**Background**

Electricians and panel builders on building sites fit copper tube lugs to cables from 25 to 120 mm². They need a long-handled, two-handed cable lug crimper that works without power. Tools with loose dies lose them, and a wrong or half-closed crimp overheats in service.

**Goals**

- Crimp metric copper tube lugs (AS/NZS 4325.1) to these hexagons, each within 0.2 mm across flats:

| Cable, mm² | 25 | 35 | 50 | 70 | 95 | 120 |
|---|---|---|---|---|---|---|
| Across flats, mm | 7.7 | 9.2 | 10.4 | 11.5 | 14.2 | 16.5 |

- Make each crimp at least 4 mm wide. Allow 8 kN of closing force per millimetre of width for the 120 mm² lug.
- Take that lug's 20.6 mm barrel from the front of the jaws.
- Close it with at most 500 N on each grip, the hands pushing toward each other.
- Change size without tools or loose pieces, with at most 30 N from a thumb.
- Give a definite end to the stroke.
- Let the owner restore the crimp size after wear without new parts.

**Constraints**

- Shut, it fits a case 750 × 250 × 80 mm inside.
- Mass at most 4.5 kg.
- At least 80 mm between the closed grips, for gloved knuckles.
- No permanent bending from the largest lug.
- Damp, dusty sites, some tens of crimps a day. Upkeep is limited to cleaning, greasing and adjustment with ordinary spanners.
- 5,000 tools a year. This is a middle-priced trade tool: cost matters, but not ahead of a sound crimp.

## Design

Positions are in millimetres, x from the jaw pivots toward the handles and y from the centre line.

## Design decisions

**1. What the largest lug asks.** I make the crimp 4.5 mm wide, so the 120 mm² lug needs 4.5 × 8 = 36 kN. A wider crimp would cost hand force. I size the head for 40 kN. The sloping sides of the hexagon touch the 20.6 mm barrel first, 2 × (10.3 − 8.25)/sin 30° = 8.2 mm before size, so force is needed well before the end of the stroke.

**2. Getting 36 kN from two hands.** Plain pliers lose. With 600 mm from pivot to hand, about all that the case allows, and the die 39 mm from the pivot, 500 N gives 500 × 600/39 = 7.7 kN. A hydraulic head has the force, but its seals and oil don't suit the upkeep allowed. I choose two jaws driven by a toggle:

- The die is 39 mm and the tail 110 mm from the jaw's fulcrum, a ratio of 2.8.
- The handles hinge together 41 mm from each tail bolt. Closing brings this hinge between the tails and forces them apart.
- Mid-grip is about 502 mm from the hinge, so the leverage is 2 × 502/(82 × 0.355 × sin a) = 34.5/sin a, where a is each handle's angle before dead centre. It rises as the lug stiffens.

If the lug's force rises evenly, it is about 26 kN at 25° before centre. That asks 26,000 × sin 25°/34.5 = 320 N on each grip before friction, pushed square to its lever. Hands pushing straight toward each other have a shorter lever and need about 420 N, at 30° before centre.

**3. Six sizes with nothing loose.** Six dies in a row would take 80 mm before any wall between them, and jaws that turn under load can't butt evenly over that length. One wheel against a fixed anvil would suit only one size. So each jaw has a hexagonal wheel, 58 mm across flats and 10 mm thick, with half of each hexagon in its flats. One to six dots behind each die number the sizes from 120 down to 25 mm². A table to be printed on each tube, not in the model yet, matches the dots to the cables. The wheel's corners sweep a radius of 32.9 mm and pass the sleeve on the fulcrum with 0.7 mm to spare, so the die can't sit much closer to the pivot.

**4. Locking a wheel without loading the lock.** A hexagonal axle would have to carry the crimp force and keep the setting with the same faces. I use a round 12 mm axle for the force and a separate 5 mm pin, 13 mm off centre, for the setting. The wheel's slots are 0.4 mm longer radially, so the pin takes no crimp load. The pin sits in an arm on the axle's rear end. A thumb pushes the axle 5.5 mm, which draws the pin 1.1 mm clear of the wheel while it stays in the jaw plate. The spring has 2.2 N/mm and is 4 mm compressed at rest, so the push ends at 9.5 × 2.2 = 21 N.

**5. Letting the dies set the size.** If the handles' stop set the size, every bit of play and strain would show in the crimp. Instead the wheels' flats butt first, and the linkage has 1.5 mm more travel: 0.35 mm takes up pin play and an estimated 1.15 mm strains the head to 40 kN. Unstrained, the wheels therefore overlap by 1.5 mm. Strain turns each nose outward, so the wheels are indexed 0.7° inward. The toggle passes centre by 1.5°, then shoulders on the two handle ends meet. The strained head holds the handles shut.

**6. Carrying 40 kN through flat plates.** The tails push with 40 × 39/110 = 14.2 kN, so each fulcrum carries 54.2 kN.

- Two tie bars, 32 × 6.35 mm, join the fulcrums. At the eye each sees 27,100/113 = 240 MPa.
- Each jaw is a pair of 4.76 mm plates. The highest nominal bending is at the rear lightening hole: 7.1 kN × 43 mm/740 mm³ = 410 MPa.
- The highest pin pressure is where the axle bears in the rear plate, 20,000/(11.94 × 3.96) = 420 MPa. Hardened 42CrMo4, with a yield near 1,400 MPa, bears this; how fast the greased joints wear is to be tested.
- The fulcrum and tail bolts have ground shoulders longer than their stacks, by 0.5 and 0.2 mm. Their nuts are torqued home and the joints still turn.

**7. Keeping the jaws in step.** Five links on five pivots leave the jaws free to shear past each other. A 12.7 mm bearing roller, half in a notch of each jaw between the fulcrums, works as one gear tooth.

**8. Taking up wear.** The hinge bolt's clamped seat is 1.2 mm off its journal. A quarter turn moves the dies 1.2 × 0.355 = 0.43 mm. Friction holds the setting, so this M10 nut is class 10 and tightened dry to 70 Nm.

**9. Handles.** Forged ends carry 25.4 × 1.8 mm tubes, 515 mm long and splayed 8.7° each. That leaves about 145 mm between the closed grips. Opening ends when the handle ends' lugs meet, with the jaws swung 14°.

## Making 5,000 a year

- **Jaw plates (20,000), tie bars, index arms:** blanked and pierced, which asks for one thickness and rounded corners. One plate fits all four places. Plates and bars are hardened and their bores ground.
- **Die wheels (10,000):** laser cut from 42CrMo4 plate, with bore, slots, flats and dies milled in one set-up, then hardened, bore ground and chromed. Die corners have radii of at least 1.8 mm against cracks.
- **Handle ends:** one drop forging with 5° draft, turned over for the other hand. Only the hinge eye differs.
- **Bolts:** cold headed from 23MnB4, hardened and ground. The hinge bolt's offset seat is turned.
- **Axles, sleeves, spacer pins:** turned from bar.
- **Tubes:** sawn from cold-drawn C45, drilled, reamed, powder coated and printed with the table of dots and cables.
- **Grips:** moulded in nitrile rubber.
- **Springs:** coiled with closed ends.
- **Bought:** timing roller, index dowels, spring pins, shim washers, E-clips, washers and lock nuts.

## Assembly, head face down

1. Press each tube on its handle end, drive the spring pin and glue on the grip. Press the index pins into their arms.
2. Grease each pivot as it goes together, but keep the hinge thread dry. Stand the fulcrum bolts in the front tie bar. Lay on the front plates and add the tail bolts.
3. Add the front handle, hinge bolt and rear handle, then sleeves, spacer pins, roller and wheels.
4. Close with the rear plates and tie bar. Fit washers and nuts, and torque the shoulder nuts.
5. Insert the axles from the front. Fit arms and nuts behind, then springs, seat washers and clips in front.
6. Set the eccentric, tighten its nut and gauge all six hexagons.

## Check against the brief

The model still lacks the ratchet, the interlock and the eccentric lock called for below, and all three hold up its release, as does a device that limits the force unless the buyer does without it.

| Target | Verdict |
|---|---|
| Six hexagons within 0.2 mm | To be tested. The dies are cut to size; a lug needing over 40 kN stays about 0.03 mm large per extra kN |
| Crimp at least 4 mm wide | Met, 4.5 mm |
| 20.6 mm barrel from the front | Met, about 24 mm between the front lips of the largest die |
| 500 N on each grip | To be tested. I estimate 460 to 493 N with friction, hands pushing toward each other. Tubes 80 mm shorter would probably miss: their lever at 30° is 309 mm instead of 370 mm, which asks up to 493 × 370/309 = 590 N. With friction only guessed, 493 N is too close to pass untested |
| Size change, 30 N | Met, 21 N, no tools or loose pieces |
| Definite end of stroke | Met, the handle shoulders meet |
| Size restored after wear | Partly met: for wear in the pivots, 0.43 mm at the dies per quarter turn; a worn die needs a new wheel. Does the buyer accept that? |
| Case 750 × 250 × 80 mm | Met as drawn, 733 × 237 × 72 mm. That leaves 17 mm of length and 13 mm of width; the parts still to be added must keep within these and the 8 mm of height |
| Mass 4.5 kg | Met as drawn, 4.03 kg, which leaves 0.47 kg for the ratchet, interlock, eccentric lock and any force limiter, not yet weighed |
| 80 mm between grips | Met, about 145 mm |
| No permanent bending | To be tested. I estimate up to 1,150 MPa in the largest die's corners, against a yield near 1,400 MPa |
| Upkeep | Missed for the adjustment: grease and two ordinary spanners do the rest, but the hinge nut's 70 Nm calls for a torque wrench. The eccentric needs a positive lock, so that a spanner's pull will do; how it keys the hinge bolt to the rear handle end has to be worked out |
| Damp, dusty sites, some tens of crimps a day | Not shown. Blackened steel rusts unless it is kept oiled, and the pivots have no dust seals: a better finish and the greasing interval have to be worked out, as has the fatigue life of the die corners at up to 1,150 MPa a crimp |
| Middle price | Not costed. The cost at 5,000 a year, with the parts still to be added, must be worked out before release |

Trade-offs, of which I accept only the last as it stands:

- There is no ratchet, so a user can stop short of a full crimp. The handles need one that frees them only when home, with a release for a jammed lug. Its teeth, its pawl and their place between the handles have to be worked out.
- The two wheels are set separately, and their dots must be compared. An interlock must keep unlike dies from closing; it has to be worked out and adds parts.
- Nothing limits the force if a lug is put in too small a die. The table on the tubes only helps the user to choose the right one. At 10° before centre, 500 N on each grip can put up to 500 × 34.5/sin 10° = 99 kN on the head before friction, against the 40 kN it is sized for. It must not break when strong hands force the 120 mm² lug into any smaller die; to be tested. A device that limits the force has to be worked out too, unless the buyer accepts a bent head after such misuse.
- With the eccentric at its slackest quarter turn, the toggle stops about 0.5° short of centre, and only friction keeps it shut. The eccentric's lock must shut out such settings.
- A tube can be pressed on wrong end first, so the fitter must look for its cross holes.

design.py (build123d, millimetres) builds the pieces and their assembly, and ends with product, the parts list, where each made piece names the folder of its shop programs. Its other words: bodies: what moves as one, the first standing still; joins: how the copies of a body hold; joints: a tree, each at 0 in the pose drawn; after: joints that move first; holds_by: the pair that keeps a setting, or hand, or load; stops: copies that meet at the end of a range; loops: pins that close a linkage; springs: their two ends; order: each copy with the way it comes from, and how far; show: about six seconds of the product at work; stands: false if it is held, hung or bolted down; along: threaded on before the wire is fixed; yearly: how many are made in a year; spec: the ratings, loads, sizes and flows of such a product; aside: pushed off its place meanwhile.

FILE: design.py
"""Cable lug crimper with two six-size die wheels, 25 to 120 mm2, lying shut with its spring side up."""
from math import acos, cos, degrees, radians, sin, sqrt, tan

from build123d import *


# Linkage: x runs from the fulcrum line toward the handles, y from the centre line
FULCRUM = (0, 44)
AXLE_X = -39
TAIL = (110, 41)
OVER_CENTRE = 1.5  # degrees that the toggle passes its dead point
HINGE = (TAIL[0] - TAIL[1] * tan(radians(OVER_CENTRE)), 0)
FULCRUM_D, TAIL_D, AXLE_D, HINGE_D = 14, 12, 12, 19  # ground bores, run in MoS2 grease
PLAY = 0.06  # of each ground fit
LOOSE = 0.1  # a side, at punched, drilled and milled faces
FLOAT = 0.2  # side play of what turns between the plates
LEAD, LEAD_ANGLE = 0.8, 30  # the cone that leads each ground shank into its bores
LEAD_STEP = LEAD * tan(radians(LEAD_ANGLE))
LEVER = -AXLE_X / TAIL[0]
JAW_SWING = 14  # degrees, shut to wide open

# The crimp: the wheels' flats butt before the handles are home, and the rest of the stroke strains the head to the full crimp force.
# So the dies set the size of every crimp, and the strained toggle holds itself shut.
CRIMP_FORCE = 40000
HEAD_SPRING = 1.15  # plates, tie bars and pins give this far under that force
HEAD_PLAY = PLAY * (4 + 5 * LEVER)  # and the play of all pins this far
OVER_TRAVEL = round(HEAD_SPRING + HEAD_PLAY, 1)  # the pieces are drawn unstrained, so the wheels stand this far into each other
TOE = 0.7  # degrees that the strain turns each nose outward; the wheels are indexed as far inward, and butt square
LUG_FORCE, SQUEEZE = 36000, 8.2

# Die wheel
WHEEL_AF, WHEEL_R = 58, 4
WHEEL_T = 10
AXLE = (AXLE_X, (WHEEL_AF - OVER_TRAVEL) / 2)
DIES = [16.5, 14.2, 11.5, 10.4, 9.2, 7.7]  # across flats of the crimp on metric copper tube lugs (AS/NZS 4325.1) of 120, 95, 70, 50, 35, 25 mm2
DIE_STEP = 360 / len(DIES)
DIE_PLACES = [Rot(Z=-k * DIE_STEP) * Pos(Y=-WHEEL_AF / 2) for k in range(len(DIES))]  # the middle of each flat
DIE_LAND, DIE_FLARE, DIE_LIP_R = 4.5, 30, 1
DIE_ROUND, DIE_LEAST_R = 0.2, 1.8  # corner radius per mm across flats, against cracks, and the least that the cutter leaves
MARK_BALL, MARK_DEPTH, MARK_PITCH, MARK_BACK = 2.381, 0.3, 2.2, 3  # a 3/32 inch ball sinks one to six dots behind each die, for its number
INDEX_R, INDEX_D = 13, 5
INDEX_HOLE, INDEX_SLOT = INDEX_D + PLAY, 0.4  # the wheel's holes are this much longer radially, so that the pin takes no crimp load
INDEX = tuple(Vector(AXLE) + Vector(0, INDEX_R).rotate(Axis.Z, TOE))[:2]

# Jaw plate and tie bar; the plate is blanked square, its edges only broken by tumbling
PLATE_T = 4.76
JAW_CORNERS = [(-73, 63.5, 21), (-73, 27.5, 32), (-59, 12.5, 18), (-17, 11.5, 16), (-9, 0.2, 4), (11, 1.6, 4),
               (60, 29, 140), (122, 29, 12), (122, 53, 11.5), (5, 63.5, 400)]  # x, y, radius
LIGHTENING_D, LIGHTENING_AT = 11, [(35, 37.5), (67, 40.5)]
SPACER = (83, 40.5)
SPIGOT_D = 6
ROLLER, ROLLER_D, ROLLER_L = (3, 0.1), 12.7, 19.05  # a 1/2 x 3/4 inch bearing roller times the two jaws like one gear tooth
NOTCH_D, NOTCH_LIP_R = ROLLER_D + PLAY, 0.5  # ground; its centre stands off the centre line, as the notches close in at mid-stroke
TIE_L, TIE_W, TIE_R, TIE_EDGE_R = 125, 32, 4, 2
TIE_T = 6.35

# Levels, from the middle plane
GAP = WHEEL_T + FLOAT
JAW_FACE = GAP / 2 + PLATE_T
SIDE_PLAY = 0.2  # a tail bolt's shank is this much longer than its stack: the nut is torqued on the shoulder and the joint stays free
FULCRUM_PLAY = 0.5  # likewise a fulcrum bolt's, whose stack has four thicknesses of plate as rolled
TIE_FACE = JAW_FACE + FULCRUM_PLAY / 2 + TIE_T
SLEEVE_D, SPACER_D = 17, 10

# Die axle, index arm and spring
PUSH = 5.5  # draws the index pin 1 mm clear of the wheel
SEAT_BORE, SEAT_D, SEAT_T = 14, 20, 1  # DIN 988
BUTTON_D, BUTTON_H = SEAT_BORE - LOOSE, 2
FLATS_AF, FLATS_W, FLATS_UP = 12, 7, 2.5  # a spanner holds the axle here while its nut is tightened
GROOVE_D, CLIP_D, CLIP_T = 9, 18.5, 1.1  # DIN 6799
GROOVE_W = CLIP_T + 0.05
SPRING_D, SPRING_WIRE, SPRING_COILS, SPRING_FITTED, SPRING_FREE = 18.5, 1.4, 3.5, 25, 29  # wire and lengths
STUD_D, STUD_PITCH, STUD_L, STUD_ROOT_R = 8, 1.25, 16, 0.5  # M8
JOURNAL_L = 2 * JAW_FACE + PUSH
GROOVE_Z = 2 * JAW_FACE + SPRING_FITTED + SEAT_T
AXLE_L = GROOVE_Z + GROOVE_W + BUTTON_H
ARM_T, ARM_HUB_R, ARM_TIP_R, ARM_HOLE, INDEX_L = PLATE_T, 11, 8, 9, 14
INDEX_SEAT = INDEX_D - 0.03  # press fit
CHAMFER = 0.6

# Handle end: x and y from the hinge; the shank is measured from the mouth of the tube
END_T = WHEEL_T
KNUCKLE_R, LUG_R = 16, 14.5
LUG = (TAIL[0] - HINGE[0], TAIL[1])
SPLAY = 8.7
MOUTH = (37, 26)
MOUTH_PLANE = Plane((*MOUTH, 0), x_dir=(cos(radians(SPLAY)), sin(radians(SPLAY)), 0))
FRONT_X, STOP_FROM, STOP_TO, SLOT_Y = -3.5, 29, 39.5, 4
LAP_R, LAP_RIM_R = 18, 23
DRAFT, FORGE_STOCK = 5, 1
SHANK_L, SHANK_RAMP, SHANK_LEAD = 42, 9, 2
HOLLOW_D, HOLLOW_L, HOLLOW_POINT = 15, 32, 140  # lightens the shank
TUBE_SEAT, TIGHT = 22, 0.05  # press fit of the tube
CROSS_D, CROSS_BORE, CROSS_L, CROSS_AT = 5, 3.4, 26, 24  # ISO 8752 spring pin, tight in the shank, through both walls of the tube
CROSS_CLEAR = 6  # the tube's holes let it be pressed on 2 degrees askew

# Tube and grip
TUBE_D, TUBE_L = 25.4, 515
TUBE_WALL = 1.8  # cold-drawn to its bore
GRIP_L, GRIP_END_R = 114, 5
GRIP_FLOOR, GRIP_STRETCH, GRIP_VENT = 3, 0.4, 4
GRIP_ROWS = [(0, 14.3, 14.5), (11, 14.4, 16), (25, 14.4, 16.5), (35, 14.4, 20), (46, 14.3, 16.7), (59, 14.3, 19), (71, 14.3, 16.5),
             (83, 14.7, 17.8), (95, 15, 16.7), (107, 15.2, 18.3), (GRIP_L, 15.2, 18.3)]  # x, reach of the back, reach of the finger side
GRIP_SECTIONS = 40

# Threads (diameter, pitch, length), ISO 7089 washers (bore, outside, thickness), ISO 7040 and ISO 10511 nuts (thread, across flats, hexagon, overall)
M10, M8, BOLT_POINT = (10, 1.5, 16), (8, 1.25, 13), 1
WASHER, TAIL_WASHER = (10.5, 20, 2), (8.4, 16, 1.6)
LOCK_NUT, SMALL_NUT = (M10[0], 16, 8.4, 11.4), (M8[0], 13, 6.8, 9.2)

# Shoulder bolts (shank, its length, head across flats, head height, thread)
FULCRUM_BOLT = (FULCRUM_D - PLAY, 2 * TIE_FACE, 21, 8.8, M10)
TAIL_BOLT = (TAIL_D - PLAY, 2 * JAW_FACE + SIDE_PLAY, 18, 7.5, M8)

# Hinge bolt: its nut clamps it by an eccentric seat in the rear lap, and the front lap runs on its journal.
# A quarter turn either way from here changes the over-travel by ECCENTRIC x LEVER; it is set at assembly and after wear.
# Friction keeps that setting: this nut is tightened dry to 70 Nm, the like nuts of the fulcrum bolts to 30 Nm.
HINGE_HEAD, COLLAR_D, COLLAR_T = (21, 8.8), 28, 2.5
ECCENTRIC, HINGE_SEAT_D, HINGE_SEAT_L = 1.2, 12, 4.2
HINGE_L = END_T / 2 + LOOSE
HINGE_SEAT = (HINGE[0] + ECCENTRIC, 0)
FRONT_EYE, REAR_EYE = (0, HINGE_D), (ECCENTRIC, HINGE_SEAT_D)  # x and bore in the two handle ends

MIDDLE = TIE_FACE + M10[2]  # height of the middle plane above the floor
OPENING = 2 * (degrees(acos(LUG_R / Vector(LUG).length)) + OVER_CENTRE)  # between the handles, until their lugs meet
UP = (Align.CENTER, Align.CENTER, Align.MIN)


def rounded_polygon(corners):
    with BuildSketch() as outline:
        with BuildLine():
            FilletPolyline(*[corner[:2] for corner in corners], radius=[corner[2] for corner in corners], close=True)
        make_face()
    return outline.sketch


def jaw_outline(notch_d):
    with BuildSketch() as outline:
        add(rounded_polygon(JAW_CORNERS))
        with Locations(ROLLER):
            Circle(notch_d / 2, mode=Mode.SUBTRACT)
        fillet(outline.vertices().sort_by_distance(ROLLER)[:2], NOTCH_LIP_R)
    return outline.sketch


def make_jaw_plate():
    with BuildPart() as plate:
        extrude(jaw_outline(NOTCH_D), PLATE_T, dir=(0, 0, 1))
        with Locations(*LIGHTENING_AT):
            Hole(LIGHTENING_D / 2)
        for at, d in (FULCRUM, FULCRUM_D), (TAIL, TAIL_D), (AXLE, AXLE_D), (INDEX, INDEX_HOLE), (SPACER, SPIGOT_D):
            with Locations(at):
                Hole(d / 2)
    return plate.part


def make_tie_bar():
    with BuildPart() as bar:
        with BuildSketch():
            RectangleRounded(TIE_W, TIE_L, TIE_R)
        extrude(amount=TIE_T)
        fillet(bar.edges().group_by(Axis.Z)[-1], TIE_EDGE_R)
        with GridLocations(0, 2 * FULCRUM[1], 1, 2):
            Hole(FULCRUM_D / 2)
    return bar.part


def die_radius(across_flats):
    return max(DIE_ROUND * across_flats, DIE_LEAST_R)


def die_hexagon(across_flats):
    """The finished crimp, centred on a wheel's flat: each wheel holds a true half of it."""
    with BuildSketch() as hexagon:
        RegularPolygon(across_flats / 2, 6, major_radius=False)
        fillet(hexagon.vertices().group_by(Axis.Y)[-1], die_radius(across_flats))
    return hexagon.sketch


def die_flares(across_flats):
    with BuildPart() as flares:
        with BuildSketch(Plane.XY.offset(DIE_LAND / 2)):
            add(die_hexagon(across_flats))
        extrude(amount=WHEEL_T / 2, taper=-DIE_FLARE)
        mirror(about=Plane.XY)
    return flares.part


def die_marks(k):
    return [DIE_PLACES[k] * Pos((dot - k / 2) * MARK_PITCH, DIES[k] / 2 + MARK_BACK) for dot in range(k + 1)]


def make_die_wheel():
    with BuildPart() as wheel:
        with BuildSketch() as rim:
            RegularPolygon(WHEEL_AF / 2, len(DIES), major_radius=False)
            fillet(rim.vertices(), WHEEL_R)
            for die, across_flats in zip(DIE_PLACES, DIES):
                add(die * die_hexagon(across_flats), mode=Mode.SUBTRACT)
                for side in 1, -1:
                    fillet(rim.vertices().sort_by_distance((die * Pos(X=side * across_flats / sqrt(3))).position)[0], DIE_LIP_R)
            with PolarLocations(INDEX_R, len(DIES), 90):
                SlotCenterToCenter(INDEX_SLOT, INDEX_HOLE, mode=Mode.SUBTRACT)
        extrude(amount=WHEEL_T / 2, both=True)
        Hole(AXLE_D / 2)
        for k, across_flats in enumerate(DIES):
            add(DIE_PLACES[k] * die_flares(across_flats), mode=Mode.SUBTRACT)
            with Locations(*die_marks(k)), Locations(*[(0, 0, side * (WHEEL_T / 2 + MARK_BALL / 2 - MARK_DEPTH)) for side in (1, -1)]):
                Sphere(MARK_BALL / 2, mode=Mode.SUBTRACT)
    return wheel.part


def ground_shank(d, length):
    """Hangs from z = 0, and ends in its lead-in."""
    with BuildPart() as part:
        with BuildSketch(Plane.XZ):
            Polygon((0, 0), (0, -length), (d / 2 - LEAD_STEP, -length), (d / 2, LEAD - length), (d / 2, 0), align=None)
        revolve(axis=Axis.Z)
    return part.part


def make_die_axle():
    with BuildPart() as axle:
        with Locations((0, 0, -STUD_L)):
            Cylinder(STUD_D / 2, STUD_L, align=UP)
        add(Pos(Z=JOURNAL_L) * ground_shank(AXLE_D - PLAY, JOURNAL_L))
        fillet(axle.edges().filter_by(GeomType.CIRCLE).group_by(Axis.Z)[1].sort_by(SortBy.RADIUS)[0], STUD_ROOT_R)
        with Locations((0, 0, JOURNAL_L)):  # this shoulder ends the push; its chamfer noses the spring aside
            Cylinder(BUTTON_D / 2, AXLE_L - JOURNAL_L, align=UP)
        ends = axle.edges().filter_by(GeomType.CIRCLE).sort_by(Axis.Z)
        chamfer([ends[0], ends[-1], ends.sort_by(SortBy.RADIUS)[-2:].sort_by(Axis.Z)[0]], CHAMFER)
        with Locations((0, 0, GROOVE_Z)):
            add(make_ring(GROOVE_D, SEAT_D, GROOVE_W), mode=Mode.SUBTRACT)
        with Locations((0, 0, JOURNAL_L + FLATS_UP)), GridLocations(0, 2 * FLATS_AF, 1, 2):
            Box(BUTTON_D, FLATS_AF, FLATS_W, align=UP, mode=Mode.SUBTRACT)
    return axle.part


def make_index_arm():
    with BuildPart() as arm:
        with BuildSketch():
            with BuildLine():
                lean = degrees(acos((ARM_HUB_R - ARM_TIP_R) / INDEX_R))
                hub = CenterArc((0, 0), ARM_HUB_R, 90 + lean, 360 - 2 * lean)
                tip = CenterArc((0, INDEX_R), ARM_TIP_R, 90 - lean, 2 * lean)
                Line(hub @ 1, tip @ 0)
                Line(tip @ 1, hub @ 0)
            make_face()
        extrude(amount=ARM_T)
        Hole(ARM_HOLE / 2)
        with Locations((0, INDEX_R)):
            Hole(INDEX_SEAT / 2)
    return arm.part


def make_spacer_pin():
    with BuildPart() as pin:
        Cylinder(SPIGOT_D / 2 - LOOSE, 2 * JAW_FACE)
        chamfer(pin.edges().filter_by(GeomType.CIRCLE), CHAMFER / 2)
        Cylinder(SPACER_D / 2, GAP)
    return pin.part


def make_spacer_sleeve():
    return make_ring(FULCRUM_D, SLEEVE_D, GAP)


def handle_end_flat(thickness):
    """The flat of the forging, drafted from its parting line, with stock on the stop face and on the tube's shoulder."""
    outer, inner = [MOUTH_PLANE.from_local_coords((FORGE_STOCK, side * TUBE_D / 2, 0)) for side in (1, -1)]
    reach = outer - Vector(LUG)
    flank = Vector(LUG) + (reach.normalized() * LUG_R).rotate(Axis.Z, degrees(acos(LUG_R / reach.length)))
    with BuildPart() as flat:
        with BuildSketch() as outline:
            add(rounded_polygon([(FRONT_X, SLOT_Y, 0), (STOP_FROM, SLOT_Y, 3), (STOP_FROM, -FORGE_STOCK, 1.5), (STOP_TO, -FORGE_STOCK, 1.5),
                                 (inner.X, inner.Y, 0), (outer.X, outer.Y, 1.5), (flank.X, flank.Y, 0), (FRONT_X, LUG[1], 0)]))
            Circle(KNUCKLE_R)
            with Locations(LUG):
                Circle(LUG_R)
            fillet(outline.vertices().filter_by_position(Axis.X, FRONT_X - 0.1, FRONT_X + 0.1), 5)
            fillet(outline.vertices().sort_by_distance((KNUCKLE_R, SLOT_Y, 0))[0], 3)
        extrude(amount=thickness / 2)
        draft(flat.faces().filter_by(Plane.XY, reverse=True), Plane.XY, DRAFT)
        mirror(about=Plane.XY)
    return flat.part


def lap_dish():
    """The forged slope from the face down to the half lap."""
    floor, slope = FORGE_STOCK, (LAP_RIM_R - LAP_R) / (END_T / 2 - FORGE_STOCK)
    return Pos(Z=floor) * Cone(LAP_R, LAP_R + slope * END_T, END_T, align=UP, mode=Mode.PRIVATE)


def shank(d, length, lead):
    """Round inside the tube, ramped down to the flat of the forging at the tube's mouth."""
    root = END_T / 2 + FORGE_STOCK
    with BuildPart() as part:
        with BuildSketch():
            Polygon((0, 0), (length, 0), (length, d / 2 - lead / 2), (length - lead, d / 2), (0, d / 2), align=None)
        revolve(axis=Axis.X)
        with BuildSketch(Plane.XZ):
            Polygon((0, root), (2 * SHANK_RAMP, TUBE_SEAT - root), (0, TUBE_SEAT), align=None)
            mirror(about=Plane.XZ)
        extrude(amount=d, both=True, mode=Mode.SUBTRACT)
    return part.part


def handle_end(eye_x, eye_d):
    with BuildPart() as end:
        add(handle_end_flat(END_T))
        with Locations((LAP_RIM_R, 0)):  # closing stop
            Box(STOP_TO, STOP_TO, 2 * END_T, align=(Align.MIN, Align.MAX, Align.CENTER), mode=Mode.SUBTRACT)
        split(bisect_by=Plane(MOUTH_PLANE.origin, z_dir=MOUTH_PLANE.x_dir), keep=Keep.BOTTOM)
        add(lap_dish(), mode=Mode.SUBTRACT)
        with Locations((0, 0, -LOOSE / 2)):
            Cylinder(LAP_R, END_T, align=UP, mode=Mode.SUBTRACT)
        with Locations((eye_x, 0)):
            Hole(eye_d / 2)
        with Locations(LUG):
            Hole(TAIL_D / 2)
        with Locations(MOUTH_PLANE):
            add(shank(TUBE_SEAT + TIGHT, SHANK_L, SHANK_LEAD))
        with BuildSketch(MOUTH_PLANE):
            floor = SHANK_L - HOLLOW_L
            Polygon((floor - HOLLOW_D / 2 / tan(radians(HOLLOW_POINT / 2)), 0), (SHANK_L, 0), (SHANK_L, HOLLOW_D / 2), (floor, HOLLOW_D / 2), align=None)
        revolve(axis=Axis(MOUTH_PLANE.origin, MOUTH_PLANE.x_dir), mode=Mode.SUBTRACT)
        with Locations(MOUTH_PLANE * Pos(X=CROSS_AT) * Rot(X=90)):
            Hole(CROSS_D / 2)
    return end.part


def make_handle_end():
    return handle_end(*FRONT_EYE)


def make_seat_handle_end():
    return handle_end(*REAR_EYE)


def make_handle_tube():
    with BuildPart() as tube:
        with BuildSketch(Plane.YZ):
            Circle(TUBE_D / 2)
            Circle(TUBE_D / 2 - TUBE_WALL, mode=Mode.SUBTRACT)
        extrude(amount=TUBE_L)
        with BuildSketch(Plane.YZ):
            Circle(TUBE_SEAT / 2)
        extrude(amount=SHANK_L + SHANK_LEAD, mode=Mode.SUBTRACT)
        with Locations(Pos(X=CROSS_AT) * Rot(X=90)):
            Hole(CROSS_CLEAR / 2)
    return tube.part


def grip_body():
    """The finger ridges face -y, toward the other handle."""
    rows = Spline(*GRIP_ROWS, mode=Mode.PRIVATE)
    with BuildPart() as body:
        for k in range(GRIP_SECTIONS + 1):
            x, back, fingers = rows @ (k / GRIP_SECTIONS)
            with BuildSketch(Plane.YZ.offset(x)):
                with Locations(((back - fingers) / 2, 0)):
                    Ellipse((back + fingers) / 2, back)
        loft()
        fillet(body.edges().sort_by(Axis.X)[-1], GRIP_END_R)
    return body.part


def make_grip():
    with BuildPart() as grip:
        add(grip_body())
        with BuildSketch(Plane.YZ):
            Circle((TUBE_D - GRIP_STRETCH) / 2)
        extrude(amount=GRIP_L - GRIP_FLOOR, mode=Mode.SUBTRACT)
        with Locations(Plane.YZ):
            Hole(GRIP_VENT / 2)
    return grip.part


def bolt_bevel(across_flats):
    return across_flats * (1 / sqrt(3) - 1 / 2) * tan(radians(30))


def hexagon_head(across_flats, height, both_ends=False):
    flat, corner, bevel = across_flats / 2, across_flats / sqrt(3), bolt_bevel(across_flats)
    with BuildPart() as head:
        with BuildSketch():
            RegularPolygon(flat, 6, major_radius=False)
        extrude(amount=height)
        with BuildSketch(Plane.XZ):
            Polygon((0, 0), (flat, 0), (corner + 0.1, bevel * both_ends), (corner + 0.1, height - bevel), (flat - 0.1, height), (0, height), align=None)
        revolve(axis=Axis.Z, mode=Mode.INTERSECT)
    return head.part


def threaded_shank(d, length, thread):
    """The joint bears on the plain shank; the thread only carries the lock nut."""
    with BuildPart() as stem:
        with Locations((0, 0, -length - thread[2])):
            Cylinder(thread[0] / 2, thread[2], align=UP)
        chamfer(stem.edges().sort_by(Axis.Z)[0], BOLT_POINT)
        add(ground_shank(d, length))
    return stem.part


def make_pivot_bolt(d, length, across_flats, height, thread):
    with BuildPart() as bolt:
        add(threaded_shank(d, length, thread))
        add(hexagon_head(across_flats, height))
    return bolt.part


def make_fulcrum_bolt():
    return make_pivot_bolt(*FULCRUM_BOLT)


def make_tail_bolt():
    return make_pivot_bolt(*TAIL_BOLT)


def make_hinge_bolt():
    with BuildPart() as bolt:
        Cylinder(COLLAR_D / 2, COLLAR_T, align=UP)
        add(Pos(Z=COLLAR_T) * hexagon_head(*HINGE_HEAD))
        add(ground_shank(HINGE_D - PLAY, HINGE_L))
        add(Pos(ECCENTRIC, 0, -HINGE_L) * threaded_shank(HINGE_SEAT_D - PLAY, HINGE_SEAT_L, M10))
    return bolt.part


def make_axle_spring():
    return make_ring(SPRING_D - 2 * SPRING_WIRE, SPRING_D, SPRING_FITTED)


def make_ring(bore, outside, height):
    with BuildPart() as ring:
        Cylinder(outside / 2, height, align=UP)
        Hole(bore / 2)
    return ring.part


def make_dowel(d, length):
    with BuildPart() as dowel:
        Cylinder(d / 2, length, align=UP)
        chamfer(dowel.edges().filter_by(GeomType.CIRCLE), CHAMFER)
    return dowel.part


def make_lock_nut(d, across_flats, height, overall):
    with BuildPart() as nut:
        add(hexagon_head(across_flats, height, both_ends=True))
        with Locations((0, 0, height)):
            Cone(0.47 * across_flats, 0.4 * across_flats, overall - height, align=UP)
        Hole(d / 2)
    return nut.part

def make_e_clip():  # a plain open ring, without its three lugs
    with BuildPart() as clip:
        add(make_ring(GROOVE_D, CLIP_D, CLIP_T))
        Box(CLIP_D, 0.85 * GROOVE_D, 3 * CLIP_T, align=(Align.MIN, Align.CENTER, Align.CENTER), mode=Mode.SUBTRACT)
    return clip.part


def place(point, z=0, side=1):
    """A point of the linkage on the upper (1) or lower (-1) side, z above the middle plane."""
    return Pos(point[0], side * point[1], MIDDLE + z)


def xyz(point, z=0, side=1):
    return list(place(point, z, side).position)


SIDES = (1, -1)
OVER = Rot(X=180)
HAND = {1: Rot(), -1: OVER}  # the lower jaw and handle are the upper ones turned over
OUTBOARD = {1: Rot(Z=TOE), -1: Rot(Z=180 - TOE)}

if __name__ == "__main__":
    plate, tie, wheel, axle, arm = make_jaw_plate(), make_tie_bar(), make_die_wheel(), make_die_axle(), make_index_arm()
    spacer, sleeve, spring = make_spacer_pin(), make_spacer_sleeve(), make_axle_spring()

    end, seat_end, tube, grip = make_handle_end(), make_seat_handle_end(), make_handle_tube(), make_grip()
    fulcrum_bolt, tail_bolt, hinge_bolt = make_fulcrum_bolt(), make_tail_bolt(), make_hinge_bolt()
    washer, tail_washer, nut, small_nut = make_ring(*WASHER), make_ring(*TAIL_WASHER), make_lock_nut(*LOCK_NUT), make_lock_nut(*SMALL_NUT)
    index_pin, seat, clip = make_dowel(INDEX_D, INDEX_L), make_ring(SEAT_BORE, SEAT_D, SEAT_T), make_e_clip()
    cross_pin = make_ring(CROSS_BORE, CROSS_D, CROSS_L)  # as squeezed in its hole, without its slit
    handles = [place(HINGE) * HAND[s] for s in SIDES]
    mouths = [handle * MOUTH_PLANE.location for handle in handles]
    rears = [*[place(FULCRUM, -TIE_FACE, s) * OVER for s in SIDES], place(HINGE_SEAT, -END_T / 2) * OVER]
    tails = [place(TAIL, -JAW_FACE - SIDE_PLAY, s) * OVER for s in SIDES]
    assembly = Compound(children=[
        *[place((0, 0), s * (TIE_FACE - TIE_T)) * HAND[s] * tie for s in SIDES],  # Tie bar
        *[place((0, 0), z - s * PLATE_T / 2) * HAND[s] * plate for s in SIDES for z in (JAW_FACE - PLATE_T / 2, PLATE_T / 2 - JAW_FACE)],  # Jaw plate
        *[place(FULCRUM, -GAP / 2, s) * sleeve for s in SIDES],  # Spacer sleeve
        *[place(SPACER, 0, s) * spacer for s in SIDES],  # Spacer pin
        place(ROLLER, -ROLLER_L / 2) * make_dowel(ROLLER_D, ROLLER_L),  # Timing roller-1
        *[place(AXLE, 0, s) * HAND[s] * Rot(Z=TOE) * wheel for s in SIDES],  # Die wheel
        *[place(AXLE, -JAW_FACE, s) * axle for s in SIDES],  # Die axle
        *[place(AXLE, -JAW_FACE - ARM_T, s) * OUTBOARD[s] * arm for s in SIDES],  # Index arm
        *[place(INDEX, -JAW_FACE - ARM_T, s) * index_pin for s in SIDES],  # Index pin
        *[place(AXLE, -JAW_FACE - ARM_T, s) * OVER * small_nut for s in SIDES],  # Axle nut
        *[place(AXLE, JAW_FACE, s) * spring for s in SIDES],  # Axle spring
        *[place(AXLE, JAW_FACE + SPRING_FITTED, s) * seat for s in SIDES],  # Seat washer
        *[place(AXLE, GROOVE_Z - JAW_FACE, s) * clip for s in SIDES],  # E-clip
        handles[0] * seat_end,  # Seat handle end-1
        handles[1] * end,  # Handle end-1
        *[mouth * tube for mouth in mouths],  # Handle tube
        *[mouth * Pos(CROSS_AT, CROSS_L / 2) * Rot(X=90) * cross_pin for mouth in mouths],  # Spring pin
        *[mouth * Pos(X=TUBE_L + GRIP_FLOOR - GRIP_L) * grip for mouth in mouths],  # Grip
        *[place(FULCRUM, TIE_FACE, s) * fulcrum_bolt for s in SIDES],  # Fulcrum bolt
        *[place(TAIL, JAW_FACE, s) * tail_bolt for s in SIDES],  # Tail bolt
        place(HINGE, HINGE_L - LOOSE / 2) * hinge_bolt,  # Hinge bolt-1
        *[rear * washer for rear in rears],  # Washer
        *[rear * Pos(Z=WASHER[2]) * nut for rear in rears],  # Lock nut
        *[tail * tail_washer for tail in tails],  # Tail washer
        *[tail * Pos(Z=TAIL_WASHER[2]) * small_nut for tail in tails],  # Tail nut
    ])

Z = [0, 0, 1]
FRONT, REAR = {"from": Z, "travel": 70}, {"from": [0, 0, -1], "travel": 70}
BLACK, STEEL, BOLT_STEEL, DOWEL_STEEL = "blackened steel", "alloy steel 42CrMo4", "bolt steel 23MnB4", "bearing steel 100Cr6"
NAMES = {1: "upper", 2: "lower"}
ENDS = {1: "Seat handle end-1", 2: "Handle end-1"}


def bolt_entry(folder, length, thread, x=0):
    d, pitch, thread_l = thread
    return {"folder": folder, "material": BOLT_STEEL, "finish": BLACK,
            "threads": [{"male": True, "d": d, "pitch": pitch, "from": [x, 0, -length - pitch], "to": [x, 0, -length - thread_l]}]}


def handle_steps(n, side):
    along = [cos(radians(SPLAY)), side * sin(radians(SPLAY)), 0]
    return [{"put": [ENDS[n]]}, {"put": [f"Handle tube-{n}"], "from": along, "travel": SHANK_L + 10},
            {"put": [f"Spring pin-{n}"], "from": [-along[1], along[0], 0], "travel": CROSS_L + 10},
            {"put": [f"Grip-{n}"], "from": along, "travel": GRIP_L + 10}]


def both(name):
    return [f"{name}-1", f"{name}-2"]


product = {
    "name": "Cable lug crimper",
    "yearly": 5000,
    "stands": False,
    "pieces": {
        "Jaw plate": {"folder": "jaw_plate", "material": STEEL, "finish": "nickel"},
        "Tie bar": {"folder": "tie_bar", "material": STEEL, "finish": BLACK},
        "Die wheel": {"folder": "die_wheel", "material": STEEL, "finish": "chrome"},
        "Die axle": {"folder": "die_axle", "material": STEEL, "finish": BLACK,
                     "threads": [{"male": True, "d": STUD_D, "pitch": STUD_PITCH, "from": [0, 0, -2 * STUD_PITCH], "to": [0, 0, -STUD_L]}]},
        "Index arm": {"folder": "index_arm", "material": "structural steel S355", "finish": BLACK},
        "Axle spring": {"folder": "axle_spring", "material": "spring steel", "finish": BLACK},
        "Spacer sleeve": {"folder": "spacer_sleeve", "material": "free-cutting steel 11SMnPb30", "finish": BLACK},
        "Spacer pin": {"folder": "spacer_pin", "material": "free-cutting steel 11SMnPb30", "finish": BLACK},
        "Handle end": {"folder": "handle_end", "material": STEEL, "finish": BLACK},
        "Seat handle end": {"folder": "seat_handle_end", "material": STEEL, "finish": BLACK},  # the same forging
        "Handle tube": {"folder": "handle_tube", "material": "steel C45", "finish": "#b4141e paint"},  # cold-drawn tube
        "Grip": {"folder": "grip", "material": "rubber NBR", "finish": "black rubber"},
        "Fulcrum bolt": bolt_entry("fulcrum_bolt", FULCRUM_BOLT[1], M10),
        "Tail bolt": bolt_entry("tail_bolt", TAIL_BOLT[1], M8),
        "Hinge bolt": bolt_entry("hinge_bolt", HINGE_L + HINGE_SEAT_L, M10, ECCENTRIC),
        "Timing roller": {"bought": f"cylindrical bearing roller {ROLLER_D} x {ROLLER_L}", "material": DOWEL_STEEL, "finish": "steel", "grams": 19},
        "Index pin": {"bought": f"hardened dowel pin ISO 8734 {INDEX_D} x {INDEX_L}", "material": DOWEL_STEEL, "finish": BLACK, "grams": 2},
        "Spring pin": {"bought": f"spring pin ISO 8752 {CROSS_D} x {CROSS_L}", "material": "spring steel", "finish": BLACK, "grams": 2},
        "Seat washer": {"bought": f"shim washer DIN 988 {SEAT_BORE} x {SEAT_D} x {SEAT_T}", "material": "steel DC01", "finish": BLACK, "grams": 1},
        "E-clip": {"bought": f"DIN6799 {GROOVE_D}", "finish": BLACK},
        "Washer": {"bought": f"hardened washer ISO 7089 M{M10[0]} 300 HV", "material": "steel C45", "finish": "zinc steel", "grams": 3.6},
        "Lock nut": {"bought": f"nylon-insert nut ISO 7040 M{M10[0]} class 10", "material": BOLT_STEEL, "finish": "zinc steel", "grams": 11,
                     "threads": [{"male": False, "d": M10[0], "pitch": M10[1], "from": [0, 0, 0], "to": [0, 0, LOCK_NUT[2]]}]},
        "Tail washer": {"bought": f"ISO7089 M{M8[0]}"},
        "Tail nut": {"bought": f"ISO10511 M{M8[0]}"},
        "Axle nut": {"bought": f"ISO10511 M{STUD_D}"},
    },
    "bodies": {  # shoulder bolts, sleeves, spacer pins and the roller are free to turn in their holes; each goes with one body
        "tie bars": [*both("Tie bar"), *both("Fulcrum bolt"), *both("Washer"), *both("Lock nut")],
        "upper jaw": ["Jaw plate-1", "Jaw plate-2", "Spacer sleeve-1", "Spacer pin-1", "Tail bolt-1", "Tail washer-1", "Tail nut-1", "Timing roller-1", "Axle spring-1"],
        "lower jaw": ["Jaw plate-3", "Jaw plate-4", "Spacer sleeve-2", "Spacer pin-2", "Tail bolt-2", "Tail washer-2", "Tail nut-2", "Axle spring-2"],
        "upper handle": [ENDS[1], "Handle tube-1", "Spring pin-1", "Grip-1", "Hinge bolt-1", "Washer-3", "Lock nut-3"],
        "lower handle": [ENDS[2], "Handle tube-2", "Spring pin-2", "Grip-2"],
        **{f"{name} wheel": [f"Die wheel-{n}"] for n, name in NAMES.items()},
        **{f"{name} axle": [f"{piece}-{n}" for piece in ("Die axle", "Index arm", "Index pin", "Axle nut", "Seat washer", "E-clip")] for n, name in NAMES.items()},
    },
    "joins": [join for n in NAMES for join in (
        [f"Handle tube-{n}", ENDS[n], "press"], [f"Spring pin-{n}", ENDS[n], "press"], [f"Index pin-{n}", f"Index arm-{n}", "press"],
        [f"Grip-{n}", f"Handle tube-{n}", "glue"])],  # stretched on over wet contact adhesive
    "joints": [
        {"name": "upper fulcrum", "type": "hinge", "on": "tie bars", "moves": "upper jaw", "at": xyz(FULCRUM), "axis": [0, 0, -1]},
        {"name": "lower fulcrum", "type": "hinge", "on": "tie bars", "moves": "lower jaw", "at": xyz(FULCRUM, 0, -1), "axis": Z},
        {"name": "tail", "type": "hinge", "on": "upper jaw", "moves": "upper handle", "at": xyz(TAIL), "axis": Z},
        {"name": "handles", "type": "hinge", "on": "upper handle", "moves": "lower handle", "at": xyz(HINGE), "axis": [0, 0, -1], "range": [0, OPENING], "holds_by": "hand"},
        *[{"name": f"{name} push", "type": "slide", "on": f"{name} jaw", "moves": f"{name} axle", "at": xyz(AXLE, 0, s), "axis": [0, 0, -1], "range": [0, PUSH],
           "after": {"handles": OPENING}} for name, s in zip(NAMES.values(), SIDES)],
        *[{"name": f"{name} die", "type": "hinge", "on": f"{name} jaw", "moves": f"{name} wheel", "at": xyz(AXLE, 0, s), "axis": [0, 0, -s],
           "after": {"handles": OPENING, f"{name} push": PUSH}, "holds_by": [f"Index pin-{n}", f"Die wheel-{n}"]} for (n, name), s in zip(NAMES.items(), SIDES)],
    ],
    "loops": [{"between": ["lower handle", "lower jaw"], "at": xyz(TAIL, 0, -1), "axis": Z},
              {"between": ["lower jaw", "upper jaw"], "type": "slot", "at": xyz(ROLLER), "axis": Z, "along": [0, 1, 0]}],
    "stops": [*[{"joint": "handles", "at": at, "between": list(ENDS.values())} for at in (0, OPENING)],
              *[{"joint": f"{name} push", "at": 0, "between": [f"Index arm-{n}", f"Jaw plate-{2 * n}"]} for n, name in NAMES.items()],
              *[{"joint": f"{name} push", "at": PUSH, "between": [f"Die axle-{n}", f"Jaw plate-{2 * n - 1}"]} for n, name in NAMES.items()]],
    "springs": [{"copy": f"Axle spring-{n}", "from": [f"{name} jaw", xyz(AXLE, JAW_FACE, s)], "to": [f"{name} axle", xyz(AXLE, JAW_FACE + SPRING_FITTED, s)]}
                for (n, name), s in zip(NAMES.items(), SIDES)],
    "order": [
        *[{"group": f"{name} handle", "steps": handle_steps(n, s)} for (n, name), s in zip(NAMES.items(), SIDES)],
        *[{"group": f"{name} index", "steps": [{"put": [f"Index arm-{n}"]}, {"put": [f"Index pin-{n}"], **FRONT}]} for n, name in NAMES.items()],
        # the head is built face down with its jaws open: the bolts stand first, and each layer is laid over their lead-ins
        {"put": ["Tie bar-1"]}, {"put": both("Fulcrum bolt"), **FRONT},
        {"put": ["Jaw plate-1", "Jaw plate-3"], **REAR}, {"put": both("Tail bolt"), **FRONT},
        {"put": ["@lower handle"], **REAR}, {"put": ["Hinge bolt-1"], **FRONT},
        *[{"put": copies, **REAR} for copies in (["@upper handle"], [*both("Spacer sleeve"), *both("Spacer pin"), "Timing roller-1"], ["Die wheel-1"])],
        {"put": ["Die wheel-2"], **REAR, "aside": {"Die wheel-1": [0, 2 * OVER_TRAVEL, 0]}},
        *[{"put": copies, **REAR} for copies in (
            ["Jaw plate-2", "Jaw plate-4"], ["Tie bar-2"],
            [*both("Washer"), "Washer-3", *both("Tail washer")], [*both("Lock nut"), "Lock nut-3", *both("Tail nut")])],
        {"put": both("Die axle"), **FRONT},
        *[{"put": copies, **REAR} for copies in (["@upper index"], ["@lower index"], both("Axle nut"))],
        *[{"put": both(piece), **FRONT} for piece in ("Axle spring", "Seat washer")],
        {"put": both("E-clip"), "from": [-1, 0, 0], "travel": 25},
    ],
    "show": [{"move": {"handles": 125}, "seconds": 1.5},
             {"move": {"upper push": PUSH, "lower push": PUSH}, "seconds": 0.5},
             {"move": {"upper die": DIE_STEP, "lower die": DIE_STEP}, "seconds": 1.2},
             {"move": {"upper push": 0, "lower push": 0}, "seconds": 0.5},
             {"move": {"handles": 0}, "seconds": 2.3}],
    "spec": {"size": [733, 237, None], "grams": 4034,
             "loads": [{"on": f"Die wheel-{n}", "newtons": CRIMP_FORCE, "way": [0, s, 0], "at": xyz((AXLE_X, (DIES[0] - OVER_TRAVEL) / 2), 0, s)}
                       for n, s in zip(NAMES, SIDES)]
             + [{"joint": "handles", "newtons": 500}],
             "work": [{"drive": "handles", "by": "arm", "out": "upper fulcrum", "travel": JAW_SWING,
                       "newtons": (LUG_FORCE * SQUEEZE + CRIMP_FORCE * HEAD_SPRING) / 2 / radians(JAW_SWING)},
                      *[{"drive": f"{name} push", "by": "finger", "out": f"{name} push", "travel": PUSH} for name in NAMES.values()]]},
}
